**Background**
Mills and feed plants stack sacks on large pallets. Today a walking operator carries these between floor places and roller conveyors. The plants want a driverless pallet stacker for this run. We sell such trucks from a catalogue, so one build must suit many sites. This is a middle-priced product, and cost counts after uptime.

**Goals**
- Carry 1,400 kg with its centre 600 mm from the fork heel.
- Lift 540 mm, laden, in no more than 6 s.
- Travel at 1 m/s laden, on concrete with slopes up to 2%.
- Turn within a radius of 2.0 m.
- Work an 8 h shift, topped up at the plant's 24 V docks.
- Let a person on foot take over.
- Let the battery be exchanged from a trolley with the navigation equipment left in place.

**Constraints**
- Pallets are 1,200 x 1,200 mm and open at the bottom. Their two entries are 100 mm high and 220 mm wide, with centres 920 mm apart. A loaded pallet stands up to 1,300 mm tall.
- Conveyor rollers have their tops 450 mm above the floor. The floor beneath is free to a height of 150 mm.
- The truck must fit within 2.4 m length, 1.25 m width and 2.3 m height.
- Its empty mass must not exceed 1,000 kg. It is craned into some plants and must hang within 5° of level.
- It works indoors, in dust, among people. ISO 3691-4 applies.
- We build 150 a year. Our works cuts, folds, machines, welds, paints and assembles. Regular suppliers offer castings, forgings, gears, plastic and rubber parts, springs, plating, electronics, hydraulics and drives.

# The design

### What the pallet and conveyor demand

The payload weighs 1,400 × 9.81 = 13.7 kN. A carriage of about 190 kg brings the lifted weight to 15.6 kN. On a conveyor the pallet's deck has its underside at 450 + 100 = 550 mm, so the fork tops must pass that height. At full lift the pallet's foot is at 528 mm and its load reaches 1,828 mm. Navigation has to see over that.

### Where the legs and the lidar go

| Choice | Option | Result at the brief's limits |
|---|---|---|
| Support | Counterbalanced | With 1.2 m left behind the forks and the truck's centre 0.8 m back, 1,400 × 0.6 / 0.8 = 1,050 kg only balances. Too heavy. |
| | Legs outside the pallet | 1,200 + 2 × 120 = 1,440 mm. Too wide. |
| | **Legs inside hollow forks** | 1,110 mm wide; the load stays between the wheels. |
| Lidar | On the 1,065 mm mast | Hidden behind a raised pallet. |
| | **On a tube gantry** | Window starts at 2,026 mm, 198 above the load. |
| Lift | Direct cylinder | 540 mm of bare rod, ending above 1,530 mm. |
| | **Cylinder with 2:1 chains** | 270 mm stroke, at twice the force. |

One steered drive wheel stands 1,450 mm behind the bogies. At 90° of lock the truck turns about the point between them. The bumper's corner then swings at √(1,530² + 282²) + 210 = 1,766 mm.

### A fork that swallows its leg

Each fork is an 8 mm channel, 190 wide and 58 high. Its 142 mm tunnel takes a leg 120 wide. Lowered, its top is at 88 mm, and a slot lets the 80 mm load rollers through. In a 100 mm entry on the conveyor, the 58 mm fork leaves 42 mm of height to share between deck and rollers.

Half the payload bends a fork with 6.87 kN × 0.6 m = 4.1 kN m. Channel and two 16 x 40 ribs have 1.26 × 10⁶ mm⁴, which gives 116 MPa at the heel's underside. The weld toe at the heel sees more, an estimated 155 MPa, so the forks are welded right through. Behind the plate a bar carries the pull of the fork's top into the carriage's cheek, and a knee under it backs the inner rib.

Each bogie carries 7.3 kN. The solid 120 x 55 leg takes 7.3 × 902 / 60.5 = 109 MPa at the cross-beam. Two rollers rock on one pin and share the load, 3.7 kN each against 600 kg rated.

### Mast and lift

The chains pull 715 mm from the load's centre. Mast bearings 265 apart therefore carry 13.7 × 715 / 265 / 2 = 18.5 kN each from the payload, against 50 kN rated. From that payload an upright bends with 18.5 × 0.265 = 4.9 kN m above its tie. Its channel, 130 x 55 x 16, has 108 cm³, so it sees 45 MPa.

The cylinder has a 56 mm bore, 2,463 mm². At 15 MPa its 7 mm wall carries 15 × 28 / 7 = 60 MPa. Each sheave carries 15.6 kN on two bearings 41 mm apart. Its chain runs nearer the inner one, which takes 15.6 × 23.5 / 41 = 8.9 kN against 15.3 static.

### What each axis needs and gets

| Axis | Needs | Gets |
|---|---|---|
| Steering | 0.7 × 7.9 kN × 37.5 mm = 207 N m, with all rear load on one wheel | 1.27 × 200 × 0.87 = 221 N m |
| Traction | 22.6 kN × (2% rolling + 2% slope) × 0.115 m = 104 N m | 4.8 × 28 × 0.93 = 125 N m |
| Lift | 15.6 kN | 16.5 kN rated, at 14 MPa |

The steering runs through a 40:1 reducer and a 17:85 gear pair. The slewing bearing holds 135 kN static. The drive gearbox is rated for 500 N m and 12 kN of wheel load, above the 300 N m peak at the wheel and the 7.9 kN here. Two sprung castors steady the body. Shims come out above them as the drive tyre wears, or they would take load off the driven wheel.

### Materials and processes at 150 a year

At this volume plate, tube and bar need no dedicated moulds or dies. The large rear cover is the exception.

| Pieces | Material | Process and what it asks |
|---|---|---|
| Legs, beam, mast, carriage, forks | S355 | Cut, bent and welded; fitted holes finished after welding |
| Hull, walls, battery floor, gantry | S235 | Laser-cut plate, sawn tube; the hull is bent |
| Lid, doors, screen panels | DC01 | Laser-cut; the lid is folded |
| Rear cover | ABS, 4 mm | Vacuum-formed; 3° draft and round edges |
| Ring gear, pinion | 42CrMo4 | Hobbed, teeth hardened |
| Crosshead, bogie pins, roller axles | 42CrMo4 | Turned |
| Piston, rod, sheaves | C45 | Turned; rod chromed |
| Gland | Cast iron | Turned; register, thread and rod guide in one set-up |
| Charging contacts | Copper | Laser-cut, countersunk |

We buy motors, gearbox, slewing bearing, hydraulic pack, battery, chains, wheels, controllers, sensors and tiller head.

### Seeing, stopping and walking with it

A scanner and a sensing bumper guard the drive end, and a photoelectric sensor looks out of each fork tip. Stop buttons sit on both gantry posts. They and the bumper remove drive torque and open the contactors; a spring-applied brake then closes. With the forks leading, the truck is held to 0.3 m/s, because the tip sensors see only 300 mm. Their two beams stand 920 mm apart, so a person between or beside them isn't seen. Before release, safety scanners must watch that end over the load's full 1,200 mm, and far enough ahead to allow the brief's 1 m/s; their reach, and places where neither pallet nor forks blind them, have to be worked out. For manual work a tiller swings down. The truck then drives only with the tiller between 20° and 70°.

### Cables and hose

The battery's plus lead runs through a 325 A fuse and a 400 A contactor. Five leads reach the steered motor in a free bow clamped at both ends, which leaves length for full lock. The carriage's lead runs in a standing drag chain between the mast's uprights. One hose feeds the cylinder through a burst valve. Gantry leads run inside its posts.

### Building and servicing

1. Brush 0.3 mm off long cut edges, so that they hold paint and don't cut a hand. Weld chassis, mast, carriage and gantry; coat them.
2. Fit bogies and castors, then lower in the complete drive unit.
3. Fit controllers, pump and tiller bearing.
4. Set the mast on its dowels, bolt it from below and shim its tie. Run the carriage in from above, then fit the lift stops.
5. Fit charging box, scanner and bumper, then the wired gantry and tiller.
6. Slide the battery in from the side and close the covers.

To exchange the battery, take off the lid for its three plugs, then the side door and two screws. It slides out through a 190 x 332 mm doorway; gantry and tiller stay on.

### Check against the brief

| Target | Verdict |
|---|---|
| 1,400 kg at 600 mm | Met by calculation for a still load, with carriage cheeks of 25 mm at 224 MPa of 345; proof load to be tested. Fatigue at the forks' heel welds and the pressure on the mast's tracks are still to be worked out. A 1,200 mm pallet pressed home against the switch flaps has its centre at 628 mm, which bends the forks 5% more |
| 540 mm lift in 6 s | Speed met: 8.5 l/min gives 115 mm/s, 4.7 s. The force, 6% over an estimated need, is to be tested laden |
| Conveyor at 450 mm | Met: fork tops reach 628 mm, above the deck's 550; rollers below are 80 mm high, under the free 150 |
| Pallet entries | Met: 88 mm high in 100, 190 mm wide in 220, centres 920 mm apart |
| 1 m/s laden, 2% slope | Met by calculation with the drive end leading: 1.29 m/s at 3,000 rpm. Missed with the forks leading: held to 0.3 m/s |
| Turning radius 2.0 m | Met: 1,766 mm |
| 8 h shift | To be tested: 24 V × 180 Ah = 4.3 kWh, plus docking |
| Manual takeover | Met: tiller, at up to 0.3 m/s |
| Battery exchange | Met: 180 mm wide and 320 high with its sockets, through a doorway of 190 x 332 |
| Size | Met: 2,140 x 1,110 x 2,082 mm, within 2,400 x 1,250 x 2,300 |
| 1,000 kg | About 900 kg; to be weighed |
| Crane, within 5° | Eyes stand over the estimated centre of gravity; to be tested |
| ISO 3691-4 | Missed with the forks leading: two beams don't cover the load's width. The rest is to be tested |
| Dust | Not shown: doors and screen bay have open vents. Filters or seals and the electrics' protection classes must be settled, and the plants asked whether their dust can explode |
| Middle price | Not costed; parts and working hours have to be priced |

The lift has only 6% of force in hand, so a carriage over 90 kg heavier would need a larger bore or more pressure. The mast bearings press their tracks with an estimated 735 MPa, close to the 820 that S355 bears there. With the load 100 mm off centre one fork takes 560 / 920 = 61% of it, which could bring that side's tracks to 735 × √(0.61 / 0.5) = 812 MPa. This must be worked out closely before release; if so little is left, the tracks need a harder steel. A load 100 mm off centre might bring carriage cheeks of 20 mm to 280 MPa; they yield at 345, and a factor of 1.23 is too little for what holds up the load. The cheeks are therefore 25 mm thick, which gives 280 × 20 / 25 = 224 MPa and a factor of 1.5. Over the last 300 mm at a taught pallet place the fork-tip sensors are muted; 0.1 m/s and a sounding horn don't keep a person from being crushed there. The scanners at that end must therefore stay live, with a field that leaves out only the pallet or conveyor taught for that place. The model doesn't have these scanners yet.

design.py (build123d, millimetres) builds the pieces and their assembly, and ends with product, the parts list, where each made piece names the folder of its shop programs. Its other words: bodies: what moves as one, the first standing still; joins: how the copies of a body hold; joints: a tree, each at 0 in the pose drawn; stops: copies that meet at the end of a range; loops: pins that close a linkage; couples: gears, screws, belts and cables; rolls: how it runs on the floor; springs: their two ends; cables: drawn only; order: each copy with the way it comes from, and how far; show: about six seconds of the product at work; along: threaded on before the wire is fixed; carries: the load of its use; yearly: how many are made in a year; spec: the ratings, loads, sizes and flows of such a product; drives: what moves each axis; tools: tool points with their payload; unit: two parts of one bought reducer or screw. Part 1 of 6:

FILE: design.py
"""Driverless pallet stacker for 1,400 kg: short mast, wrap-over forks, steered drive wheel, lidar gantry and tiller.

The forks point to -x. Plates and tubes are drawn in the truck's own heights and lengths; round pieces stand on their axis.
"""

import functools
import math

from build123d import *
from build123d import make_hull as convex_hull


SIDES = (-1, 1)
X, Y, Z = Vector(1, 0, 0), Vector(0, 1, 0), Vector(0, 0, 1)
BASE = (Align.CENTER, Align.CENTER, Align.MIN)

# Metric threads (ISO 261), clearance holes (ISO 273), heads and nuts
PITCH = {3: 0.5, 4: 0.7, 5: 0.8, 6: 1, 8: 1.25, 10: 1.5, 12: 1.75, 16: 2, 20: 2.5}
CLEAR = {3: 3.4, 4: 4.5, 5: 5.5, 6: 6.6, 8: 9, 10: 11, 12: 13.5, 16: 17.5}
CAP_HEAD = {3: 5.5, 4: 7, 5: 8.5, 6: 10, 8: 13, 10: 16, 12: 18, 16: 24}
BUTTON_HEAD = {4: 7.6, 5: 9.5, 6: 10.5}
HEXAGON = {5: (8, 4.7), 6: (10, 5.2), 8: (13, 6.8), 12: (18, 10.8)}  # across flats, nut height
THIN_NUT = {6: 3}  # ISO 4035
CIRCLIP = {12: (11.5, 1), 20: (19, 1.2), 25: (23.9, 1.2), 35: (33, 1.5)}  # DIN 471: groove, thickness
KEY_SIZE, KEY_SINK, KEY_RISE, KEY_PLAY = {20: (6, 6, 20), 25: (8, 7, 40)}, {20: 3.5, 25: 4}, {20: 2.8, 25: 3.3}, 0.02  # DIN 6885, by the shaft's diameter
OIL_PORT, OIL_PITCH = 16.7, 1.337  # G3/8
PRESS = {8: 0.02, 12: 0.03, 18: 0.04, 23: 0.04}  # dowels and bushes are this much larger than their reamed holes
BUTTON_HOLE = 22.3  # IEC 60947-5-1
EDGE_BREAK = 0.3  # on the cut edges that a hand meets, of pieces too long to tumble
PLUG_WAY, PLUG_DUCT = 17, 25  # a grommet that an M12 plug (IEC 61076-2-101, 15 across) passes: its bore, and its hole in a wall

# Legs and load rollers
LEG_Y, LEG_W, LEG_Z, LEG_H, LEG_TIP = 460, 120, 20, 55, -900
LEG_TOP = LEG_Z + LEG_H
WINDOW_XS, WINDOW_W = (-878, -640), 97
ROLLER_D, ROLLER_W, ROLLER_CORE = 80, 70, 62
B6204, B6205, B6207 = (20, 47, 14), (25, 52, 15), (35, 72, 17)  # bore, outside, width
BOGIE_X, BOGIE_PITCH, BOGIE_H, BOGIE_T, ROCK = -770, 110, 40, 10, 8  # each pair of rollers rocks on one pin, and so shares its leg's 750 kg
ROLLER_SHIM, BOGIE_BUSH = (20, 28, 1), (20, 23, 11.5, 30, 1.5)  # DIN 988; bore, outside, length, flange, its thickness
BOGIE_W = ROLLER_W + 2 * (ROLLER_SHIM[2] + BOGIE_T)
PIN_SPAN, PIN_SCREW_Y = LEG_W + 2, (LEG_W + WINDOW_W) / 4
BOGIES = [(BOGIE_X, s * LEG_Y, ROLLER_D / 2) for s in SIDES]
ROLLERS = [(x + k * BOGIE_PITCH / 2, y, z) for x, y, z in BOGIES for k in SIDES]

# Cross-beam and body
BEAM_X, BEAM_Y, BEAM_Z, BEAM_LOW = 132, 420, 166, 25
WEB_T, CAP_T, CAP_R = 20, 12, 20
HALF, FRONT, REAR, CORNER, WALL = 415, 300, 860, 125, 8
INNER = HALF - WALL
HULL_Z, SKIRT_Z, WALL_Z, WALL_END = 76, 258, 778, 602
BULKHEAD_X, BATTERY_Z, NOTCH_Z, NOTCH_YS = 530, 262, 725, (110, 385)
FLOOR_PLAY = 1.5  # at each end of the battery's floor: the hull's sides are clamped and welded to front wall and bulkhead, and clear the floor
SEAT_Z, SEAT_H, SEAT_X, SHIM_T, SHIM_W = 680, 70, 260, 5, 40  # shims of 2 to 8 are picked to fill the gap between the mast's tie and its seat
CHASE_X, CHASE_Y, CHASE_Z, MAST_DUCT_Z, BOX_DUCT_Z, HULL_DUCT = 490, 362, 394, 225, 314, 44  # cable ways beside the battery and to the mast
HATCH_X, HATCH_Z, HATCH_PITCH, HATCH_T, VENT = 450, 510, 198, 2, (74, 16)
DOORWAY_W, DOORWAY_ZS, DOOR_Z, DOOR_PITCH = 190, (258, 590), 422, (196, 366)  # the battery's way out, in the far wall
SKIRT_SCREW_ZS, SKIRT_SCREW_ANGLE = (110, 136), 11  # two screws close the threads for a sensor at each rear corner
KEYHOLE = (560, 738)
SHELF_T, SHELF_Y, SHELF_X, SHELF_R, SHELF_FRONT = 6, 462, 940, 180, 312
RIM_T, RIM_H, EDGE_W, EDGE_H = 4, 25, 30, 31
SCANNER_X, SCANNER_H, RECESS_W, RECESS_Z, HOOD_T = 890, 84, 130, 164, 3
SCANNER_SCREWS = [(SCANNER_X + 10, s * 47) for s in SIDES]
SCANNER_LEAD_Z, EDGE_LEAD = 98, (160, 58)
HOOD_SCREWS = [(s * 35, RECESS_Z + 24) for s in SIDES]

# Castors. They give way on disc springs, so that the drive wheel keeps its load; drawn without that travel
CASTOR_X, CASTOR_Y, CASTOR_H, CASTOR_D, CASTOR_W, TRAIL, CASTOR_PLATE_T = 690, 295, 165, 125, 50, 38, 12
CASTOR_TOP, CASTOR_HOLES = (110, 134, 12), [(a * 40, b * 52) for a in SIDES for b in SIDES]  # length, width, corner radius
CASTOR_SHIMS, CASTOR_SHIM_T = 5, 2  # one comes out of each pack for every 2 mm of tread that the drive tyre loses, and the tyre is changed at 210 across
CASTOR_PLATE_Z = CASTOR_H + CASTOR_SHIMS * CASTOR_SHIM_T

# Drive and steering unit
AXIS_X = 680
WHEEL_D, WHEEL_W, WHEEL_PCD, AXLE_Z = 230, 75, 80, 115
LAYSHAFT_Y, HELICAL_RATIO, BEVEL_RATIO = 75, 4, 7
GEARBOX_Z, NECK_D, NECK_H = 296, 115, 70
MODULE, RING_TEETH, PINION_TEETH, BACKLASH, GEAR_W, GEAR_HUB = 3, 85, 17, 0.2, 22, 3
STEER_Y = -MODULE * (RING_TEETH + PINION_TEETH) / 2
PINION_BORE, PINION_HUB, PINION_SHOULDER, PINION_WASHER = 25, (42, 22), 30, (11, 36, 3)  # the key bears 100 MPa at peak torque, 37 at rated
PINION_Z, PINION_W = GEARBOX_Z - 1, GEAR_W + 2
SLEW_Z = GEARBOX_Z + GEAR_W + GEAR_HUB
SLEW_D, SLEW_MID, SLEW_H, SLEW_INNER_PCD, SLEW_OUTER_PCD, SLEW_RECESS = 240, 178, 28, 139, 217, 3
PLATE_Z, PLATE_T = SLEW_Z + SLEW_H - SLEW_RECESS, 20
PLATE_TOP = PLATE_Z + PLATE_T
BEARER_Y, BEARER_T, BEARER_BOLT_XS = 195, 20, (560, 600, 790, 830)
FLANGE_D, FLANGE_NECK, FLANGE_T, MOTOR_Z, MOTOR_PCD, MOTOR_PILOT = 200, 166, 18, 392, 180, 95
MOTOR_D, MOTOR_H, MOTOR_FLANGE, SHAFT_D, MOTOR_STUB = 150, 198, 12, 20, 70
BRAKE_D, BRAKE_H, BRAKE_PCD = 128, 57, 112
ENCODER_D, ENCODER_H, ENCODER_PITCH, ENCODER_GRUB_Z = 58, 24, 70, 17
BRAKE_Z = MOTOR_Z + MOTOR_H
BRAKE_TOP = BRAKE_Z + BRAKE_H
LOOM_X, LOOM_Z, LOOM_T, LOOM_W = 85, 627, 5, 80  # the face on which the motor's leads are clamped
PEG_D, PEG_L, PEG_SINK, STOP_D, STOP_H, STOP_R, STOP_ANGLE = 12, 55, 20, 24, 26, 114, 101
PEG_Z = MOTOR_Z - FLANGE_T / 2
REDUCER_W, REDUCER_PITCH, REDUCER_PILOT, REDUCER_FLANGE = 90, 74, 50, 10
REDUCER_RATIO, PLANET_CARRIER_ZS = 40, (22, 34)  # two planetary stages, 8:1 and 5:1
SERVO_H, SERVO_SHAFT, MAGNET_D, MAGNET_ZS, AIR_GAP = 235, 14, 30, (120, 175), 0.5  # 1.27 N m is 16 kPa at this air gap, and 3.45 at peak is 44
HOME_Y, HOME_T = 152, 4
HOME_SCREWS = [(s * 12, HOME_Y + 20) for s in SIDES]
PUMP_Y, PUMP_PITCH, TANK_D, HOSE_X, HOSE_Z, HOSE_DUCT_Z, REAR_DUCT = 290, 114, 120, 578, 207, 217, (808, 150)

# Mast
MAST_X, MAST_Y, MAST_DEEP, MAST_FLANGE, MAST_WALL, MAST_TOP = 175, 305, 130, 55, 16, 1065
MAST_BACK = MAST_X + MAST_DEEP / 2
FOOT_T, FOOT_XS = 15, (100, 296)
MAST_Z = BEAM_Z + FOOT_T
SHOE_T, SHOE_H = 12, 52
COLLAR_Z, COLLAR_T, COLLAR_Y, COLLAR_XS = 960, 20, 335, (178, 288)
EYE_Y, EYE_T, EYE_R, EYE_HOLE, EYE_RISE = 180, 10, 30, 24, 35  # two lifting eyes stand flush with the collar's front edge, plumb over the empty truck's centre of gravity
STAY_T, LIFT_STOP_T, LIFT_STOP_X, LIFT_STOP_Y, LIFT_STOP_PITCH = 20, 20, 264, 215, 30
FOOT_BOLTS = [(x, s * y) for x, y in ((170, 190), (260, 245), (260, 285)) for s in SIDES]  # driven from below, through the beam's floor
FOOT_DOWELS, DOWEL_D, DOWEL_L, DOWEL_HOLE = [(200, s * 130) for s in SIDES], 12, 24, 12.1
TIE_BOLTS = [(s * 327, SEAT_Z + z) for s in SIDES for z in (18, 52)]
TAG_X, TAG_Z, TAG_SIZE = 179, 747, (86, 54, 1)
WIRE_X, WIRE_Y, REEL_X, REEL_Z, REEL_SIZE = 105, -335, 96, 285, (90, 60, 77)
REEL_MID = REEL_Z + REEL_SIZE[2] / 2
REEL_SCREWS = [(135, REEL_Z + 12), (170, REEL_Z + 65)]

# Lift: the forks stand LIFTED above their lowest place
FORK_LOW, LIFTED, TRAVEL = 88, 186, 540
BORE, BARREL_D, ROD_D, BARREL_TOP = 56, 70, 45, 720
CYLINDER_BASE_H, SPIGOT_H, GLAND_D, GLAND_T, GLAND_IN, GLAND_PCD = 50, 24, 76, 16, 40, 65  # the spigot keeps the seal away from the base's weld
GLAND_THREAD, GLAND_PITCH, THREAD_CORE, THREAD_END = 60, 1.5, 58.4, 26  # M60 x 1.5
REGISTER, RELIEF, LEAD_IN = (62, 6), (60.5, 38), 15  # the tube's mouth: diameter and depth, and the angle of the cone that leads the seal in
PISTON_LOW = MAST_Z + CYLINDER_BASE_H + SPIGOT_H
PISTON_H = BARREL_TOP - GLAND_IN - TRAVEL / 2 - PISTON_LOW
PISTON_Z = PISTON_LOW + LIFTED / 2
PISTON_SEAL, PISTON_RING, STUD_D, STUD_L = (8, 8, 46), (28, 15, 53), 20, 26  # grooves: from, width, floor
WIPER, WIPER_LIP, SEAL_SQUEEZE = (GLAND_T - 6, 4, 53), 48, 1.2
OIL_POCKET, BREATHER_Z = (40, 2), BARREL_TOP - (THREAD_END + RELIEF[1]) / 2  # oil gets under the seated piston; air leaves by the relief, which the seal can't touch
SHEAVE_Z, CHAIN_Y, CHAIN_R, CHAIN_H, SHEAVE_W = 900, 85, 50, 12, 58
SHEAVE_D, SHEAVE_GROOVE = 106, 26  # over and between the flanges, to ISO 4347 for leaf chain LH0846
CROSSHEAD_D, CROSSHEAD_SEAT, CROSSHEAD_TOP = 64, 14, 18
ROD_L = SHEAVE_Z - CROSSHEAD_SEAT - PISTON_Z - PISTON_H
ANCHOR_STUD, ANCHOR_EYE, ANCHOR_SET = 66, 30, 19  # each anchor can be drawn in 8 mm to even out the chains
LEAD_D, LEAD_Y, CARRIER_DUCT, CARRIER_D, CARRIER_Z = 6, -155, 22, 16, 810  # the carriage's cable runs in a standing drag chain
CARRIER_END, CARRIER_FOOT, CARRIER_SCREWS = (28, 30, 22), 3, [(0, s * 20) for s in SIDES]

# Carriage and forks
HEEL, FORK_TIP, FORK_W, FORK_H, FORK_T, FORK_R = 10, -1170, 190, 58, 8, 10
FORK_Z = FORK_LOW + LIFTED
FORK_NOSE, FORK_TAPER, SLOT_XS, SLOT_W = 34, 85, (-870, -690), 76
RIB_T, RIB_H, NOSE_X, NOSE_T = 16, 40, 6, 8
GUSSET_T, GUSSET_W, GUSSET_H, HEEL_BAR_H = 15, 50, 234, 30
GUSSET_SCREWS = [(35, 15), (35, 51)]  # they close the threads for a side sensor
TUNNEL_W = FORK_W - 2 * (FORK_T + RIB_T)
BACK_T, BACK_Z, BACK_Y = 30, 495, 545
HOOP_W, HOOP_T, HOOP_R, HOOP_ZS, BAR_PITCH, BAR_SIZE = 45, 10, 35, (205, 742), 185, (40, 8)
CHEEK_Y, CHEEK_T, MAST_ROLLER_ZS, YOKE_Z, YOKE_T = 229.5, 25, (421, 686), 410, 20
CHEEK_BACK, CHEEK_STEP_R, CHEEK_THROAT_R = MAST_X + 42, 10, 60  # the load's moment passes these inside corners
CHEEK_ARCH, CHEEK_ARCH_R = 8, 20  # the sole rises toward its inside corner, whose round then clears the mast foot
MAST_ROLLER_Y, MAST_ROLLER_D, MAST_ROLLER_W = CHEEK_Y + CHEEK_T / 2, 97.4, 34  # 21 kN on 29 mm of track press with 735 MPa, and S355 bears 820
STUB_D, STUB_L, STUB_COLLAR, STUB_PEG = 45, 18, (72, 10), (6, 31)  # the peg: diameter and radius
STUB_WASHER, STUB_SPIGOT = (17, 54, 20), (44.8, 1)  # its screw, at 210 N m, pulls with 70 kN, and 54 keep the collar shut in a jolt; the washer then bears 250 MPa
SIDE_ROLLER, SIDE_PLAY = (12, 40, 20), 0.3  # bore, outside, width; its eccentric pin sets the play to the web
SIDE_ROLLER_Y = MAST_Y - MAST_WALL - SIDE_PLAY - SIDE_ROLLER[1] / 2
FLAP_X, FLAP_Y, FLAP_Z, FLAP_SWING, HINGE_BAR = -2, 400, 474, 9, 20  # each flap hangs on a hinge above its switch
FLAP_W, FLAP_ZS, FLAP_FACE, FLAP_T = 150, (-190, 20), -13, 3  # measured from the hinge
SHOULDER_D, SHOULDER_L, SHOULDER_THREAD = 8, 10, (6, 11)  # ISO 7379
SWITCH_GAP = 8  # to the pressed flap, and 20 to the free one: the switch is surely on under 12 and off over 18
SWITCH_Z, SWITCH_SCREW_SPOTS = 400, [(s * 11, z) for s in SIDES for z in (346, 372)]
JUNCTION_Y, JUNCTION_Z, JUNCTION_PITCH, SOCKET_PITCH = LEAD_Y + 40, 320, 110, 20
LEAD_DUCT, DUCT_X, TIP_DUCT_Z, SWITCH_DUCT_Z = 18, 64, 246, 385  # the sensors' leads pass the cheeks here with their M12 plugs on
SWITCH_LEAD_Z, SWITCH_LOOP_YS, SWITCH_LOOP_Z = 362, (300, 345), 304  # each pallet switch's lead hangs in a loop beside it
SPRING_WIRE, SPRING_D, SPRING_COILS, SPRING_FREE = 1.2, 14, 8, 52  # a pallet presses each flap home with 5 N
SPRING_Z, SPRING_L, SPRING_POCKET, FLAP_BOSS, FLAP_BOSS_Z = 436, 36, (15, 6), (10, 6), -40

# Covers
LID_Z, LID_T, LID_R, LID_END, HANDLE_X, HANDLE_PITCH = 820, 2, 5, 560, 392, 110
LID_SCREWS = [(s * 370, WALL_Z - 12) for s in SIDES]
COVER_X, DECK_Z, STEP_X, HUMP_R, COVER_R = 562, 772, 648, 85, 16
HUMP_EDGE, HUMP_BLEND = 12, 3
DRAFT = 3
COVER_T, SEAM, NECK_HOLE, NECK_SLOT = 4, 1.5, 60, 58  # the slot lets the cover slide off past the tiller
SHIELD_T, SHIELD_W, SHIELD_SCREWS = 3, 80, [(585, s * 52) for s in SIDES]
NAME_SIZE, NAME_Z, NAME_PITCH = (412, 205, 1.5), 505, 180
NAME_SCREWS = [(s * BEARER_Y, NAME_Z + k * NAME_PITCH / 2) for s in SIDES for k in SIDES]
POST_T, POST_W = 6, 30
COVER_BOLT, TONGUE_T, TONGUE_Y, TONGUE_PLAY = (562, 312), 20, 395, 0.4
WING_SCREW, WING_BOSS, WINGS = (8, 25), (16, 12.5, 10), (39, 20, 4.4)  # DIN 316: thread and length; the boss's foot, top and height; span, height and thickness
TONGUE_ZS, KEEPER_X, KEEPER_T = (COVER_BOLT[1], 660), 590, 6  # four tongues hold the cover's front edges to the hull, and a bolt pins each lower one
DECK_SPOTS = {"key": (705, 225), "start": (738, 265), "horn": (762, 315)}
BOX_X, BOX_Z, BOX_SIZE, BOX_T = 440, 325, (180, 146, 105), 3
BOX_SCREWS = [(s * 72, 54) for s in SIDES]
BOX_SPACER, CONTACT_STUD, CONTACT_SINK, CONTACT_WASHER = (10, 14), 8, 18, (8.4, 16, 0.5)
PAD_SIZE, PAD_V, CONTACT_SIZE, CONTACT_PITCH, STUD_PITCH = (172, 92, 12), -21, (128, 28, 6), 38, 100
PAD_SCREWS = [(a * 76, PAD_V + b * 30) for a in SIDES for b in SIDES]
CONTACT_STUDS = [(a * STUD_PITCH / 2, PAD_V + b * CONTACT_PITCH / 2) for b in SIDES for a in SIDES]

# Gantry
GANTRY_X, GANTRY_Y, GANTRY_Z, KNEE_Z, GANTRY_TOP, CRANK = 425, 470, 680, 1728, 1984, 42
TUBE_W, TUBE_H, TUBE_WALL, TUBE_R, RAIL_H = 60, 40, 3, 5, 30
POST_Y = GANTRY_Y - TUBE_H / 2
BAY_Y, BAY_ZS = GANTRY_Y - TUBE_H, (1335, 1612)
BAY_Z = sum(BAY_ZS) / 2
KNEE = (POST_Y, KNEE_Z - TUBE_H / 2 * math.tan(math.radians(CRANK / 2)))
RAFTER_L = (GANTRY_TOP - TUBE_H / 2 - KNEE[1]) / math.cos(math.radians(CRANK))
RIDGE_Y = POST_Y - RAFTER_L * math.sin(math.radians(CRANK))
SOLE_SIZE, SOLE_Z, SOLE_BOLT_PITCH, SOLE_SCREW_PITCH, POST_DUCT = (156, 100, 15), 728, (120, 68), (36, 76), 32
POST_SLEEVE, SLEEVE_HOLE = (9, 14), 14.2
STOP_BUTTON_Z, STOP_ACCESS, BAY_DUCT_Z = 1082, 32, 1384
PANEL_T, STRIP_W, STRIP_T, PANEL_X = 2, 30, 5, 27
PANEL_SCREWS = [(s * (BAY_Y - STRIP_W / 2), k * 118) for s in SIDES for k in SIDES]
SCREEN_SIZE, SCREEN_BODY, SCREEN_GLASS, GLASS_ROOM = (250, 180, 6), (216, 146, 32), (180, 134), 1.2
SCREEN_SCREWS = [(a * 117, b * 60) for a in SIDES for b in SIDES]
SELECTOR_AT, PILOT_SPOTS = (215, -12), [(-72, -116), (72, -116), (200, -78)]
COMPUTER_AT, BOARD_AT = (-300, 20), (318, 10)
COMPUTER_SIZE, BOARD_SIZE, BOARD_INSET, STANDOFF_H = (140, 150, 42), (120, 100, 1.6), 5, 10
BOARD_PLUGS = {"trunk": (4, -42), "spot": (34, -42), "pilot": (-36, -42), "computer": (-28, 42), "tower": (22, 42)}
LIDAR_X, LIDAR_D, LIDAR_H, MOUNT_SIZE = 445, 103, 72, (142, 126, 6)
LEVEL_SCREWS = [(-61, -48), (-61, 48), (61, 0)]
LEVEL_GAP, LEVEL_WIRE, LEVEL_D, LEVEL_COILS, LEVEL_FREE = 11, 1.2, 10, 3, 14  # the springs under the lidar
LIDAR_Z = GANTRY_TOP + 2 * MOUNT_SIZE[2] + LEVEL_GAP + THIN_NUT[6]
LIDAR_DUCT_Y = 95
SPOT_Y, SPOT_Z, SPOT_D, SPOT_TILT, SPOT_T = -168, 1862, 88, 35, 3
SEAT_PAD, SEAT_PITCH = (40, 92, 6), 64  # gives the screws of lamp and tower a full thread
LAMP_SEAT = GANTRY_TOP - TUBE_H - SEAT_PAD[2]
TOWER_D, TOWER_H, TOWER_FOOT, AERIAL_Y = 54, 236, 5, 190

# Tiller
CONSOLE_Z, CONSOLE_T, CONSOLE_W = 730, 10, 170
CONSOLE_BOLTS = [(y, CONSOLE_Z + 32) for y in (-70, -46, 46, 70)]
HOUSING_D, HOUSING_H, HOUSING_LIP, HOUSING_FLANGE, HOUSING_PCD = 84, 63, 4, (122, 10), 102
SWIVEL, PIN_D, PIN_L, PIN_SINK, PIN_R, COLLAR_D, DOG_SIZE = 90, 8, 32, 20, 34, 32, (40, 24, 8)
WAVE_WASHER, WAVE_SEAT, FRICTION_T = (43.5, 51.6, 0.6, 2.4), 1, 2  # bore, outside, sheet, working height: two nested ones press with 200 N, for 1.1 N m of drag
CLAMP_X, CLAMP_Y, CLAMP_T, CLAMP_H, LOOP_LANES = 733, -62, 15, 16, (-19, -10, 0, 10, 19)  # a clamp at each end of the loop of five leads to the steered motor
CLAMP_SCREWS = [(s * (LOOP_LANES[-1] + 10), 0) for s in SIDES]
NECK_Z, DISC_Z, HUB_TOP, HUB_D, HUB_NECK = 797, 854, 884, 150, 55
TILLER_BORE, TILLER_END, TILLER_FLAT, GRUB_Z, SENSOR_FLAT = 12, 858, 11, 836, 9.5  # both flats face the same way, which zeroes the angle sensor
PIVOT_Z, PIVOT_D, LEAN, SWING = 930, 12, 8, 85
ARM_SIZE, ARM_ZS, ARM_NOTCH, ARM_BLEND = (60, 50), (-34, 190), 62, 30
DRIVING_ZONE, CAM_R, CAM_HUB, CAM_T = (20, 70), 42, 20, 4  # outside these angles of the arm, the cam is off its sensor and the truck brakes
ZONE_SENSOR, ZONE_FOOT, ZONE_SCREWS = (16, 8, 15), 3, [(s * 12, 0) for s in SIDES]
ZONE_FACE, ZONE_FACE_Z, ZONE_GAP = (8, 0.5), 10, 1  # it looks sideways at the cam: on under 1.6, off over 2.4, and at either stop no steel is nearer than 5
ZONE_Y = ARM_SIZE[1] / 2 - TUBE_WALL - CAM_T - ZONE_GAP - ZONE_FACE[1] - ZONE_SENSOR[1] / 2
SPIGOT_PLAY = 1.2  # of the head in the arm's raw tube
BUSH = (12, 18, 12, 24, 3)  # bore, outside, length, flange, its thickness
BOSS_D, EAR_T, EAR_GAP, BUFFER_SIZE, LUG_T, LUG_GAP = 26, 12, 57, (12, 20), 5, 7
PIVOT_SPAN, STRUT_SPACER = EAR_GAP + 2 * EAR_T + 1, (7, 10, (ARM_SIZE[1] - 2 * TUBE_WALL - LUG_GAP) / 2)
STRUT_FOOT, STRUT_HEAD, HEAD_SCREW_Z = (30, -20), (-10, 155), 178
ARM = Location((AXIS_X, 0, PIVOT_Z), (0, -LEAN, 0))
HEAD = ARM * Location((0, 0, ARM_ZS[1]))
STRUT_TOP = (ARM * Pos(STRUT_HEAD[0], 0, STRUT_HEAD[1])).position
STRUT_LOW = Vector(AXIS_X + STRUT_FOOT[0], 0, PIVOT_Z + STRUT_FOOT[1])
STRUT_WAY = (STRUT_LOW - STRUT_TOP).normalized()

# Battery and controller panel
BATTERY_X, BATTERY_SIZE, BATTERY_LUG, LUG_END = 415, (180, 620, 260), 8, 342  # it slides out on the far side, and neither gantry nor tiller is in its way
BATTERY_SCREWS = [(s * 55, LUG_END - 14) for s in SIDES]  # they hold the lug at the door; the other lug slides under two keepers
BATTERY_KEEPER, KEEPER_LIP, KEEPER_PLAY = (8, 20, 24), 16, 0.5  # thickness, foot and height
MAIN_PLUG, CHARGE_PLUG, BATTERY_SOCKET = (-10, 175, 60), (28, -250, 30), (80, -280, 8)  # place on the battery's top, and height
CHASSIS_PANEL, CHASSIS_PANEL_Z, DEVICE_FOOT, DEVICE_RIM, STUD_H, SOCKET_H = (790, 290, 8), 565, 5, 16, 8, 4
CHASSIS_PANEL_SCREWS = [(a * 383, b * 130) for a in SIDES for b in SIDES]
FUSE_SIZE, FUSE_STUDS = (40, 100, 48), [(0, -20), (0, 20)]
DEVICES = {  # width, height, depth; studs; edges with keyed sockets (-1 lower, 1 upper); height of the socket on the face; places on the panel
    "Traction controller": ((140, 180, 48), [(25, 50), (0, 50), (-25, 50), (52, 38), (52, 62)], [-1], -30, [(-290, 53)]),
    "Steering amplifier": ((95, 150, 40), [], [-1], 0, [(-140, 40)]),
    "Steering fuse": ((30, 80, 24), [(0, -12), (0, 12)], [], None, [(-62, 25)]),
    "Converter": ((70, 130, 32), [], SIDES, None, [(0, 35)]),
    "Main contactor": ((70, 110, 48), [(-18, 18), (18, 18)], [-1], None, [(85, 73)]),
    "Minus post": ((30, 56, 48), [(0, 0)], [], None, [(150, 115)]),
    "Fuse block": (FUSE_SIZE, FUSE_STUDS, [], None, [(200, 91)]),
    "Control fuse": ((30, 80, 48), [(0, -12), (0, 12)], [], None, [(150, 40)]),
    "Pump fuse": (FUSE_SIZE, FUSE_STUDS, [], None, [(260, 71)]),
    "Charging fuse": (FUSE_SIZE, FUSE_STUDS, [], None, [(-290, -93)]),
    "Contactor": ((60, 100, 48), [(-14, 18), (14, 18)], [-1], None, [(330, 73), (-345, -93)]),
    "Safety controller": ((160, 70, 45), [], SIDES, None, [(-180, -108)]),
    "Input and output module": ((120, 70, 30), [], [-1], None, [(-20, -108)]),
    "Terminal strip": ((280, 64, 30), [], SIDES, 0, [(200, -109)]),
}


def facing(spot, way):
    """A place at spot whose z axis points along way."""
    return Plane(origin=spot, z_dir=way, x_dir=Y if abs(Vector(way).X) > 0.99 else Y.cross(Vector(way)) if abs(Vector(way).Y) < 0.01 else X).location


def ring_of(count, pcd, start=0):
    return [(pcd / 2 * math.cos(math.radians(start + k * 360 / count)), pcd / 2 * math.sin(math.radians(start + k * 360 / count))) for k in range(count)]


def grid_of(across, along):
    return [(a * across / 2, b * along / 2) for a in SIDES for b in SIDES]


def outline(corners, plane=Plane.XY):
    """A face through corners (u, v) or (u, v, radius)."""
    area = sum(a[0] * b[1] - b[0] * a[1] for a, b in zip(corners, [*corners[1:], corners[0]]))
    with BuildSketch() as sketch:
        Polygon(*[c[:2] for c in (corners if area > 0 else corners[::-1])], align=None)
        for u, v, radius in (c for c in corners if len(c) > 2):
            fillet(sketch.vertices().sort_by_distance((u, v, 0))[0], radius)
    return plane * sketch.sketch


def panel(u0, u1, v0, v1, radius=0, plane=Plane.XY):
    """A rectangular face, with rounded corners if a radius is given."""
    return outline([(u, v, radius) if radius else (u, v) for u, v in ((u0, v0), (u1, v0), (u1, v1), (u0, v1))], plane)


def centred(width, height, radius=0, plane=Plane.XY):
    return panel(-width / 2, width / 2, -height / 2, height / 2, radius, plane)


def both_sides(corners):
    """The corners of one half, followed by their mirror images about u = 0."""
    return [*corners, *((-c[0], *c[1:]) for c in corners[::-1])]


def both_ways(corners):
    """The corners of one half, followed by their mirror images about z = 0."""
    return [*corners, *((d, -z) for d, z in corners[::-1])]


def bent(path, thick, radius, plane=Plane.XY):
    """The section of a sheet that lies to the left of path, with that inside radius at each bend."""
    spots = [Vector(p) for p in path]
    ways = [(b - a).normalized() for a, b in zip(spots, spots[1:])]
    normals = [Z.cross(w) for w in ways]
    near, far = [path[0]], [tuple(spots[0] + normals[0] * thick)[:2]]
    for spot, m, n in zip(spots[1:], normals, normals[1:]):
        left = m.cross(n).Z > 0
        near.append((spot.X, spot.Y, radius + thick * left))
        far.append((*tuple(spot + (m + n) * thick / (1 + m.dot(n)))[:2], radius + thick * (not left)))
    return outline([*near, path[-1], tuple(spots[-1] + normals[-1] * thick)[:2], *far[::-1]], plane)


def half_section(corners):
    """A lathe section through corners (diameter, z)."""
    return outline([(c[0] / 2, *c[1:]) for c in corners], Plane.XZ)


def tube_section(width, height, plane=Plane.XY):
    with BuildSketch() as sketch:
        RectangleRounded(width, height, TUBE_R)
        RectangleRounded(width - 2 * TUBE_WALL, height - 2 * TUBE_WALL, TUBE_R - TUBE_WALL, mode=Mode.SUBTRACT)
    return plane * sketch.sketch


def gear_section(teeth):
    """Involute spur gear of 20 degrees, with a tooth on +x."""
    pitch, angle = MODULE * teeth / 2, math.radians(20)
    base, root, tip = pitch * math.cos(angle), pitch - 1.25 * MODULE, pitch + MODULE
    involute = lambda a: math.tan(a) - a
    half = lambda r: (math.pi * MODULE / 2 - BACKLASH) / (2 * pitch) + involute(angle) - involute(math.acos(min(base / r, 1)))
    start = max(base, root)
    radii = [start + (tip - start) * k / 4 for k in range(5)]
    polar = lambda r, a: (r * math.cos(a), r * math.sin(a))
    with BuildSketch() as sketch:
        with BuildLine():
            for k in range(teeth):
                mid, step = 2 * math.pi * k / teeth, 2 * math.pi / teeth
                for s in SIDES:
                    Spline(*[polar(r, mid + s * half(r)) for r in radii])
                    if root < base:
                        Line(polar(root, mid + s * half(base)), polar(base, mid + s * half(base)))
                ThreePointArc(polar(tip, mid - half(tip)), polar(tip, mid), polar(tip, mid + half(tip)))
                ThreePointArc(polar(root, mid + half(start)), polar(root, mid + step / 2), polar(root, mid + step - half(start)))
        make_face()
    return sketch.sketch


def block(xs, ys, zs, mode=Mode.ADD):
    with Locations(((xs[0] + xs[1]) / 2, (ys[0] + ys[1]) / 2, (zs[0] + zs[1]) / 2)):
        Box(abs(xs[1] - xs[0]), abs(ys[1] - ys[0]), abs(zs[1] - zs[0]), mode=mode)


def bosses(spots, way, d, length, mode=Mode.ADD):
    with Locations(*[facing(spot, way) for spot in spots]):
        Cylinder(d / 2, length, align=BASE, mode=mode)


def holes(spots, way, d, depth):
    bosses(spots, way, d, depth, Mode.SUBTRACT)


def blind_threads(spots, way, d, depth):
    """Tapped depth deep; the core hole runs three pitches further and ends in the drill's point."""
    core, floor = round(d - PITCH[d], 1), depth + 3 * PITCH[d]
    holes(spots, way, d, depth)
    holes(spots, way, core, floor)
    with Locations(*[facing(Vector(spot) + way * floor, way) for spot in spots]):
        Cone(core / 2, 0, 0.3 * core, align=BASE, mode=Mode.SUBTRACT)


def break_edges(plate, thick, size):
    """Chamfers the square edges round a plate's two skins, or round a bar's two ends (thick is then its length); a size of 0 leaves them as cut."""
    def square(edge):
        a, b = (face.normal_at(edge @ 0.5) for face in plate.faces() if edge in face.edges())
        return abs(a.dot(b)) < 0.1

    if size:
        chamfer([edge for edge in plate.edges() if abs(edge.length - thick) > 0.01 and square(edge)], size)


def at_z(spots, z):
    return [(x, y, z) for x, y in spots]


def at_x(spots, x):
    return [(x, y, z) for y, z in spots]


def at_y(spots, y):
    return [(x, y, z) for x, z in spots]


def shifted(spots, du, dv=0):
    return [(u + du, v + dv) for u, v in spots]


def groove(d, z, way=1):
    """Lathe corners of a circlip groove that begins at z on a shaft of diameter d, in the order of rising z."""
    floor, thick = CIRCLIP[d]
    low, high = sorted((z, z + way * (thick + 0.1)))
    return [(d, low), (floor, low), (floor, high), (d, high)]


def clipped_pin(d, span, play=0.03):
    """Section of a pin with a circlip groove beyond each end of span."""
    end, shank = span / 2 + 4, lambda corners: [(c - play if c == d else c, z) for c, z in corners]
    return half_section([(0, -end), (d - 1.2, -end), *shank([(d, 0.6 - end), *groove(d, -span / 2, -1), *groove(d, span / 2), (d, end - 0.6)]), (d - 1.2, end), (0, end)])


def keyway(d, z):
    """The outline of a key's seat in a shaft of diameter d, on its +x side."""
    width, _, length = KEY_SIZE[d]
    with BuildSketch(Plane.YZ.offset(d / 2 - KEY_SINK[d])) as slot:
        with Locations((0, z)):
            SlotOverall(length, width, rotation=90)
    return slot.sketch


def hub_keyway(d, zs, play=0):
    half = (KEY_SIZE[d][0] + play) / 2
    block((0, d / 2 + KEY_RISE[d]), (-half, half), zs, Mode.SUBTRACT)


def tray(length, width, depth, thick, radius, drops=None):
    """A sheet whose outer face lies on z = 0, with four flanges folded up; drops: the depths of the two ends."""
    u, v, bend = length / 2, width / 2, radius + thick
    first, last = drops or (depth, depth)
    extrude(bent([(-v, depth), (-v, 0), (v, 0), (v, depth)], thick, radius, Plane.YZ), u - bend - 0.5, both=True)
    extrude(bent([(-u, first), (-u, 0), (u, 0), (u, last)], thick, radius, Plane.XZ), v - bend - 0.5, both=True)
    for s in SIDES:
        block((-u + thick + 0.5, u - thick - 0.5), (s * v, s * (v - thick)), (bend + thick, depth))


# ---- Chassis

SLEW_OUTER_HOLES, SLEW_INNER_HOLES = ring_of(8, SLEW_OUTER_PCD, 22.5), ring_of(8, SLEW_INNER_PCD, 22.5)
SOLE_BOLTS, SOLE_SCREWS = grid_of(*SOLE_BOLT_PITCH), grid_of(*SOLE_SCREW_PITCH)
HATCH_SCREWS, DOOR_SCREWS = grid_of(HATCH_PITCH, HATCH_PITCH), grid_of(*DOOR_PITCH)
SKIRT_WAYS = [X.rotate(Axis.Z, s * SKIRT_SCREW_ANGLE) for s in SIDES]
SKIRT_SCREWS = [(Vector(REAR - CORNER, s * (HALF - CORNER), z) + CORNER * way, way) for s, way in zip(SIDES, SKIRT_WAYS) for z in SKIRT_SCREW_ZS]
BEAM_KNEE = BEAM_Z - CAP_T
BEAM_TOE = BEAM_Y + BEAM_KNEE - LEG_TOP
BULKHEAD_DUCTS = [(PUMP_Y, HOSE_DUCT_Z), (CHASE_Y, CHASE_Z), (-CHASE_Y, CHASE_Z), (-CHASE_Y, BOX_DUCT_Z)]


def make_leg(edge=EDGE_BREAK):
    with BuildPart() as leg:
        extrude(outline([(LEG_TIP, -LEG_W / 2, 12), (FRONT, -LEG_W / 2), (FRONT, LEG_W / 2), (LEG_TIP, LEG_W / 2, 12)]), LEG_H)
        extrude(panel(*WINDOW_XS, -WINDOW_W / 2, WINDOW_W / 2, 8), LEG_H, mode=Mode.SUBTRACT)
        break_edges(leg, LEG_H, edge)
        holes([(BOGIE_X, -LEG_W / 2, ROLLER_D / 2 - LEG_Z)], Y, B6204[0], LEG_W)
        holes([(BOGIE_X, PIN_SCREW_Y, LEG_H)], -Z, 5, LEG_TOP - ROLLER_D / 2)
    return leg.part


def make_beam_web(edge=EDGE_BREAK):
    inside = LEG_Y - LEG_W / 2
    with BuildPart() as web:
        extrude(outline(both_sides([(inside, BEAM_LOW), (inside, LEG_TOP), (BEAM_TOE, LEG_TOP), (BEAM_Y, BEAM_KNEE, CAP_R)]), Plane.YZ), WEB_T)
        break_edges(web, WEB_T, edge)
    return web.part


def make_beam_floor(edge=EDGE_BREAK):
    with BuildPart() as floor:  # closes the beam against twisting
        extrude(panel(BEAM_X + WEB_T, FRONT - WEB_T, LEG_W / 2 - LEG_Y, LEG_Y - LEG_W / 2), WALL)
        holes(at_z([(MAST_X, 0), *FOOT_BOLTS], 0), Z, 22, WALL)  # for the mast's bolts and the key to the cylinder's foot screw
        break_edges(floor, WALL, edge)
    return floor.part


def make_beam_cap(edge=EDGE_BREAK):
    with BuildPart() as cap:
        extrude(bent([(-BEAM_TOE, LEG_TOP), (-BEAM_Y, BEAM_KNEE), (BEAM_Y, BEAM_KNEE), (BEAM_TOE, LEG_TOP)], CAP_T, CAP_R, Plane.YZ.offset(BEAM_X)), FRONT - BEAM_X)
        break_edges(cap, CAP_T, edge)
        holes(at_z(FOOT_BOLTS, BEAM_Z), -Z, CLEAR[12], CAP_T)
        holes(at_z(FOOT_DOWELS, BEAM_Z), -Z, DOWEL_D - PRESS[DOWEL_D], CAP_T)
        holes([(MAST_X, 0, BEAM_Z)], -Z, 44, CAP_T)  # room for the cylinder's foot screw
    return cap.part


def make_front_wall(edge=EDGE_BREAK):
    with BuildPart() as wall:
        extrude(panel(-INNER, INNER, HULL_Z, WALL_Z, plane=Plane.YZ), WALL)
        break_edges(wall, WALL, edge)
        holes([(0, 0, HOSE_Z)], X, 36, WALL)
        holes(at_x([(LEAD_Y, MAST_DUCT_Z), (WIRE_Y, REEL_MID)], 0), X, PLUG_DUCT, WALL)  # cable ways
        holes(at_x(LID_SCREWS, 0), X, 6, WALL)
    return wall.part


def make_hull(edge=EDGE_BREAK):
    with BuildPart() as hull:
        extrude(bent([(FRONT, -HALF), (REAR, -HALF), (REAR, HALF), (FRONT, HALF)], WALL, CORNER - WALL, Plane.XY.offset(HULL_Z)), WALL_Z - HULL_Z)
        block((WALL_END, REAR), (-HALF, HALF), (SKIRT_Z, WALL_Z), Mode.SUBTRACT)
        extrude(panel(-RECESS_W / 2, RECESS_W / 2, 0, RECESS_Z, 8, Plane.YZ.offset(REAR - WALL)), WALL, mode=Mode.SUBTRACT)
        extrude(panel(HATCH_X - 80, HATCH_X + 64, HATCH_Z - 80, HATCH_Z + 80, 15, Plane.XZ), HALF, mode=Mode.SUBTRACT)
        extrude(panel(BATTERY_X - DOORWAY_W / 2, BATTERY_X + DOORWAY_W / 2, *DOORWAY_ZS, 8, Plane.XZ), -HALF, mode=Mode.SUBTRACT)
        with BuildSketch(Plane.XZ):  # keyhole for a lashing hook; a crane takes the truck by the mast's lifting eyes only
            with Locations(KEYHOLE):
                SlotOverall(44, 16, rotation=90)
                with Locations((0, -10)):
                    Circle(14)
        extrude(amount=HALF, both=True, mode=Mode.SUBTRACT)
        break_edges(hull, WALL, edge)
        holes(at_x(HOOD_SCREWS, REAR), -X, 6, WALL)
        holes(at_y(shifted(HATCH_SCREWS, HATCH_X, HATCH_Z), -HALF), Y, 6, WALL)
        holes(at_y(shifted(DOOR_SCREWS, BATTERY_X, DOOR_Z), HALF), -Y, 6, WALL)
        for spot, way in SKIRT_SCREWS:
            holes([spot], -way, 6, 2 * WALL)
        holes(at_y(shifted(SOLE_BOLTS, GANTRY_X, SOLE_Z), -HALF), Y, CLEAR[12], 2 * HALF)
        holes([(GANTRY_X, -HALF, SOLE_Z)], Y, HULL_DUCT, 2 * HALF)
        holes(at_y([COVER_BOLT], -HALF), Y, 8, 2 * HALF)
        holes(at_y(shifted(BOX_SCREWS, BOX_X, BOX_Z), -HALF), Y, 8, WALL)
        holes([(BOX_X, -HALF, BOX_DUCT_Z)], Y, HULL_DUCT, WALL)  # charging leads
    return hull.part


def make_bulkhead(edge=EDGE_BREAK):
    near, far = NOTCH_YS
    with BuildPart() as bulkhead:
        extrude(outline(both_sides([(INNER, HULL_Z), (INNER, WALL_Z), (far, WALL_Z, 4), (far, NOTCH_Z, 12), (near, NOTCH_Z, 12), (near, WALL_Z, 4)]), Plane.YZ), -WALL)
        break_edges(bulkhead, WALL, edge)
        holes(at_x(BULKHEAD_DUCTS, 0), -X, HULL_DUCT, WALL)
        holes(at_x(shifted(CHASSIS_PANEL_SCREWS, 0, CHASSIS_PANEL_Z), 0), -X, 6, WALL)
        holes(at_x(CONSOLE_BOLTS, 0), -X, 8, WALL)
    return bulkhead.part


def make_battery_floor():
    with BuildPart() as floor:
        extrude(panel(FRONT + WALL, BULKHEAD_X - WALL, FLOOR_PLAY - INNER, INNER - FLOOR_PLAY), -WALL)
        holes(at_z(shifted(BATTERY_SCREWS, BATTERY_X), 0), -Z, 8, WALL)
        holes([(BATTERY_X, -CHASE_Y - 10, 0)], -Z, PLUG_DUCT, WALL)
    return floor.part


def make_battery_keeper():
    """Stops the battery and holds its lug down; the lip has a lead-in."""
    (thick, foot, height), jaw = BATTERY_KEEPER, BATTERY_LUG + KEEPER_PLAY
    with BuildPart() as keeper:
        extrude(outline([(-foot, 0), (0, 0), (0, jaw), (KEEPER_LIP - 6, jaw), (KEEPER_LIP, jaw + 3), (KEEPER_LIP, height, 4), (-foot, height, 8)], Plane.YZ), thick / 2, both=True)
    return keeper.part


def make_mast_seat(edge=EDGE_BREAK):
    with BuildPart() as seat:
        extrude(panel(SEAT_X + SHIM_T, FRONT, SEAT_Z, SEAT_Z + SEAT_H, plane=Plane.XZ), INNER - 7, both=True)
        break_edges(seat, 2 * (INNER - 7), edge)
        holes(at_x(TIE_BOLTS, SEAT_X), X, 12, FRONT - SEAT_X)
    return seat.part


def make_mast_shim():
    with BuildPart() as shim:
        extrude(panel(-SHIM_W / 2, SHIM_W / 2, SEAT_Z, SEAT_Z + SEAT_H, 4, Plane.YZ), SHIM_T)
        holes([(0, 0, z) for _, z in TIE_BOLTS[:2]], X, CLEAR[12], SHIM_T)
    return shim.part


def make_castor_plate():
    with BuildPart() as plate:  # the other side's is the same plate turned over
        extrude(outline([(BULKHEAD_X, BEARER_Y - BEARER_T / 2), (REAR - WALL, BEARER_Y - BEARER_T / 2), (REAR - WALL, INNER, CORNER - WALL), (BULKHEAD_X, INNER)]), CASTOR_PLATE_T / 2, both=True)
        holes(at_z(shifted(CASTOR_HOLES, CASTOR_X, CASTOR_Y), -CASTOR_PLATE_T / 2), Z, 10, CASTOR_PLATE_T)
    return plate.part


def make_castor_shim():
    with BuildPart() as shim:
        extrude(centred(*CASTOR_TOP), CASTOR_SHIM_T)
        holes(at_z(CASTOR_HOLES, 0), Z, CLEAR[10], CASTOR_SHIM_T)
    return shim.part


def make_bearer():
    with BuildPart() as bearer:
        extrude(panel(BULKHEAD_X, REAR - WALL, CASTOR_PLATE_Z + CASTOR_PLATE_T, PLATE_Z, plane=Plane.XZ), BEARER_T / 2, both=True)
        extrude(panel(590, 795, 215, 285, 25, Plane.XZ), BEARER_T / 2, both=True, mode=Mode.SUBTRACT)
        blind_threads([(x, 0, PLATE_Z) for x in BEARER_BOLT_XS], -Z, 10, 24)
    return bearer.part


def make_bumper_shelf(edge=EDGE_BREAK):
    land = WALL + 10
    with BuildPart() as shelf:
        extrude(outline([(SHELF_FRONT, -SHELF_Y), (SHELF_X, -SHELF_Y, SHELF_R), (SHELF_X, SHELF_Y, SHELF_R), (SHELF_FRONT, SHELF_Y), (SHELF_FRONT, HALF - 4),
                         (REAR - land, HALF - 4, CORNER - 4), (REAR - land, 4 - HALF, CORNER - 4), (SHELF_FRONT, 4 - HALF)]), -SHELF_T)
        break_edges(shelf, SHELF_T, edge)
        holes(at_z(SCANNER_SCREWS, 0), -Z, 5, SHELF_T)
    return shelf.part


def bumper_path(out=0):
    return [(SHELF_FRONT, -SHELF_Y - out), (SHELF_X + out, -SHELF_Y - out), (SHELF_X + out, SHELF_Y + out), (SHELF_FRONT, SHELF_Y + out)]

def make_bumper_rim(edge=EDGE_BREAK):
    with BuildPart() as rim:
        extrude(bent(bumper_path(), RIM_T, SHELF_R - RIM_T), -RIM_H)
        break_edges(rim, RIM_T, edge)
        holes([(SHELF_X, EDGE_LEAD[0], EDGE_LEAD[1] - HULL_Z + SHELF_T)], -X, 8, RIM_T)
    return rim.part


def make_safety_edge():
    with BuildPart() as edge:
        with BuildLine():
            FilletPolyline(*bumper_path(), radius=SHELF_R)
        with BuildSketch(Plane.YZ.offset(SHELF_FRONT)):
            add(outline([(-SHELF_Y, 0), (-SHELF_Y - EDGE_W, 0, 13), (-SHELF_Y - EDGE_W, -EDGE_H, 13), (-SHELF_Y, -EDGE_H)]))
            with Locations(*[(-SHELF_Y - u, v) for u in (6, 13) for v in (0, -EDGE_H)]):
                Rectangle(3, 4, mode=Mode.SUBTRACT)  # grooves along it
            with Locations((-SHELF_Y - EDGE_W / 2 - 2, -EDGE_H / 2)):
                Circle(7, mode=Mode.SUBTRACT)  # switching chamber
        sweep()
    return edge.part


def make_roller_pin():
    with BuildPart() as pin:
        revolve(clipped_pin(B6204[0], PIN_SPAN), Axis.Z)
    return pin.part


def make_roller_axle():
    d = B6204[0] - 0.02
    with BuildPart() as axle:
        revolve(half_section([(0, -BOGIE_W / 2), (d - 1.2, -BOGIE_W / 2), (d, 0.6 - BOGIE_W / 2), (d, BOGIE_W / 2 - 0.6), (d - 1.2, BOGIE_W / 2), (0, BOGIE_W / 2)]), Axis.Z)
    return axle.part


def make_bogie_plate():
    with BuildPart() as plate:
        extrude(centred(BOGIE_PITCH + BOGIE_H, BOGIE_H, 12, Plane.XZ), BOGIE_T / 2, both=True)
        holes([(0, -BOGIE_T / 2, 0)], Y, BOGIE_BUSH[1] - PRESS[BOGIE_BUSH[1]], BOGIE_T)
        holes([(s * BOGIE_PITCH / 2, -BOGIE_T / 2, 0) for s in SIDES], Y, B6204[0], BOGIE_T)
        holes([(s * BOGIE_PITCH / 2, 0, BOGIE_H / 2) for s in SIDES], -Z, 5, BOGIE_H / 2)
    return plate.part


def make_roller_core():
    end, seat = ROLLER_W / 2, ROLLER_W / 2 - B6204[2]
    with BuildPart() as core:
        revolve(half_section(both_ways([(41, seat), (B6204[1] - 0.015, seat), (B6204[1] - 0.015, end), (ROLLER_CORE, end)])), Axis.Z)
    return core.part


def make_tyre(inside, outside, width, edge):
    with BuildPart() as tyre:
        revolve(half_section([(inside, -width / 2), (outside, -width / 2, edge), (outside, width / 2, edge), (inside, width / 2)]), Axis.Z)
    return tyre.part


def make_castor_top():
    with BuildPart() as top:
        extrude(centred(*CASTOR_TOP), -8)
        revolve(half_section([(0, -8), (84, -8), (84, -18), (40, -18), (40, -26), (0, -26)]), Axis.Z)
        holes(at_z(CASTOR_HOLES, 0), -Z, CLEAR[10], 8)
    return top.part


def make_castor_fork():
    axle, gap = CASTOR_D / 2 - CASTOR_H, CASTOR_W / 2 + 5
    with BuildPart() as fork:
        revolve(half_section([(40.1, -18.05), (84, -18.05), (84, -33), (0, -33), (0, -26.1), (40.1, -26.1)]), Axis.Z)
        for s in SIDES:
            extrude(outline([(-22, -27), (22, -27), (TRAIL + 24, axle - 18, 14), (TRAIL - 18, axle - 18, 14)], Plane.XZ.offset(s * (gap + 3))), 3, both=True)
        bosses([(TRAIL, -gap - 8, axle)], Y, 20, 2 * gap + 16)
    return fork.part


def make_castor_wheel():
    with BuildPart() as wheel:
        revolve(half_section(both_ways([(20.06, CASTOR_W / 2 + 4.8), (57, CASTOR_W / 2 + 4.8), (57, 6), (94, 6), (94, CASTOR_W / 2), (105, CASTOR_W / 2)])), Axis.Z)
    return wheel.part


def make_scanner():
    with BuildPart() as scanner:
        extrude(panel(-25, 35, -56, 56, 6), 5)
        extrude(centred(70, 76, 14), 44)
        with Locations((0, 0, 44)):
            Cone(27, 33, SCANNER_H - 54, align=BASE)
        bosses([(0, 0, SCANNER_H - 10)], Z, 70, 10)
        holes(at_z(shifted(SCANNER_SCREWS, -SCANNER_X), 0), Z, CLEAR[5], 5)
    return scanner.part


def make_recess_plate():
    with BuildPart() as plate:  # closes the scanner's recess from behind
        extrude(panel(-RECESS_W / 2 - 12, RECESS_W / 2 + 12, HULL_Z, RECESS_Z + 12, plane=Plane.YZ), -SHELF_T)
        holes([(0, 0, SCANNER_LEAD_Z)], -X, PLUG_DUCT, SHELF_T)
    return plate.part


def make_scanner_hood():
    with BuildPart() as hood:
        extrude(bent([(REAR, RECESS_Z + 38), (REAR, RECESS_Z), (SCANNER_X + 40, RECESS_Z)], HOOD_T, HOOD_T, Plane.XZ), 52, both=True)
        fillet(hood.edges().filter_by(Axis.Z).group_by(Axis.X)[-1], 15)
        holes(at_x(HOOD_SCREWS, REAR), X, CLEAR[6], HOOD_T)
    return hood.part


# ---- Drive and steering unit

BEARER_BOLTS = [(x, s * BEARER_Y) for s in SIDES for x in BEARER_BOLT_XS]
STOPS = [(s * STOP_R * math.sin(math.radians(STOP_ANGLE)), STOP_R * math.cos(math.radians(STOP_ANGLE))) for s in SIDES]
REDUCER_SCREWS = grid_of(REDUCER_PITCH, REDUCER_PITCH)
PUMP_SCREWS = grid_of(PUMP_PITCH, PUMP_PITCH)
MOTOR_SCREWS, BRAKE_SCREWS, WHEEL_SCREWS = ring_of(4, MOTOR_PCD, 45), ring_of(3, BRAKE_PCD, 180), ring_of(5, WHEEL_PCD, 90)
ENCODER_SCREWS = [(0, s * ENCODER_PITCH / 2) for s in SIDES]
PINION_LOW = PINION_Z - PINION_HUB[1]
MOTOR_KEY_Z, BRAKE_KEY_Z, PINION_KEY_Z = MOTOR_Z - MOTOR_STUB + 16, BRAKE_Z + 20, (PINION_LOW + PINION_Z + PINION_W) / 2
AXLE = Plane((0, 0, AXLE_Z), X, Y)


def make_drive_plate():
    front, rear = BULKHEAD_X + 5 - AXIS_X, REAR - 15 - AXIS_X
    with BuildPart() as plate:
        extrude(outline([(front, -220, 10), (rear, -220, 10), (rear, 372, 100), (front, 372, 10)]), PLATE_T)
        holes([(0, 0, 0)], Z, SLEW_MID + 6, PLATE_T)
        holes([(0, 0, 0)], Z, SLEW_D + 0.05, SLEW_RECESS)
        holes([(0, STEER_Y, 0)], Z, REDUCER_PILOT, PLATE_T)
        holes([(CASTOR_X - AXIS_X, PUMP_Y, 0)], Z, TANK_D + 4, PLATE_T)
        holes(at_z(shifted([(HOSE_X, PUMP_Y), REAR_DUCT], -AXIS_X), 0), Z, 36, PLATE_T)
        holes(at_z(SLEW_OUTER_HOLES, 0), Z, CLEAR[8], PLATE_T)
        holes(at_z(shifted(BEARER_BOLTS, -AXIS_X), 0), Z, CLEAR[10], PLATE_T)
        holes(at_z(shifted(PUMP_SCREWS, CASTOR_X - AXIS_X, PUMP_Y), 0), Z, 8, PLATE_T)
        holes(at_z(STOPS, 0), Z, 10, PLATE_T)
        blind_threads(at_z(shifted(REDUCER_SCREWS, 0, STEER_Y), PLATE_T), -Z, 6, 10)
        blind_threads(at_z(HOME_SCREWS, PLATE_T), -Z, 5, 10)
    return plate.part


def make_gearbox_housing():
    """Upright helical-bevel drive gearbox, with its origin on the floor under the steering axis."""
    with BuildPart() as housing:
        bosses([(0, 0, GEARBOX_Z)], -Z, FLANGE_NECK, 24)
        bosses([(0, 0, GEARBOX_Z)], Z, NECK_D, NECK_H)
        with BuildSketch(Plane.XY.offset(238)):
            with Locations((0, LAYSHAFT_Y / 2)):
                SlotCenterToCenter(LAYSHAFT_Y, 138, rotation=90)
        extrude(amount=54)
        extrude(outline([(-48, 44, 12), (48, 44, 12), (48, 112, 12), (-48, 112, 12)], Plane.XY.offset(AXLE_Z)), 125)
        bosses([(0, 44, AXLE_Z)], Y, 166, 68)
        bosses([(0, 27, AXLE_Z)], Y, 88, 17)
        holes([(0, 27, AXLE_Z)], Y, 68, 34)
        holes([(0, 61, AXLE_Z)], Y, 148, 51)
        holes([(0, LAYSHAFT_Y, 170)], Z, 47, 80)
        holes([(0, LAYSHAFT_Y, 246)], Z, 124, 26)
        holes([(0, 0, 246)], Z, 47, GEARBOX_Z + NECK_H - 246)
        holes(at_z(SLEW_INNER_HOLES, GEARBOX_Z), -Z, 8, 18)
    return housing.part


def make_gearbox_cover():
    with BuildPart() as cover:
        revolve(half_section([(0, 120), (90, 120), (166, 116), (166, 112), (147.9, 112), (147.9, 107), (76, 107), (76, 99), (62, 99), (62, 115), (0, 115)]), Axis.Z)
    return cover.part


def make_gearbox_input():
    with BuildPart() as shaft:
        revolve(half_section([(0, 249), (32, 249), (32, 273.9), (24.95, 273.9), (24.95, 300), (36, 300), (36, 355), (SHAFT_D, 355), (SHAFT_D, MOTOR_Z - MOTOR_STUB - 2), (0, MOTOR_Z - MOTOR_STUB - 2)]), Axis.Z)
        hub_keyway(SHAFT_D, (MOTOR_Z - MOTOR_STUB, 355))
    return shaft.part
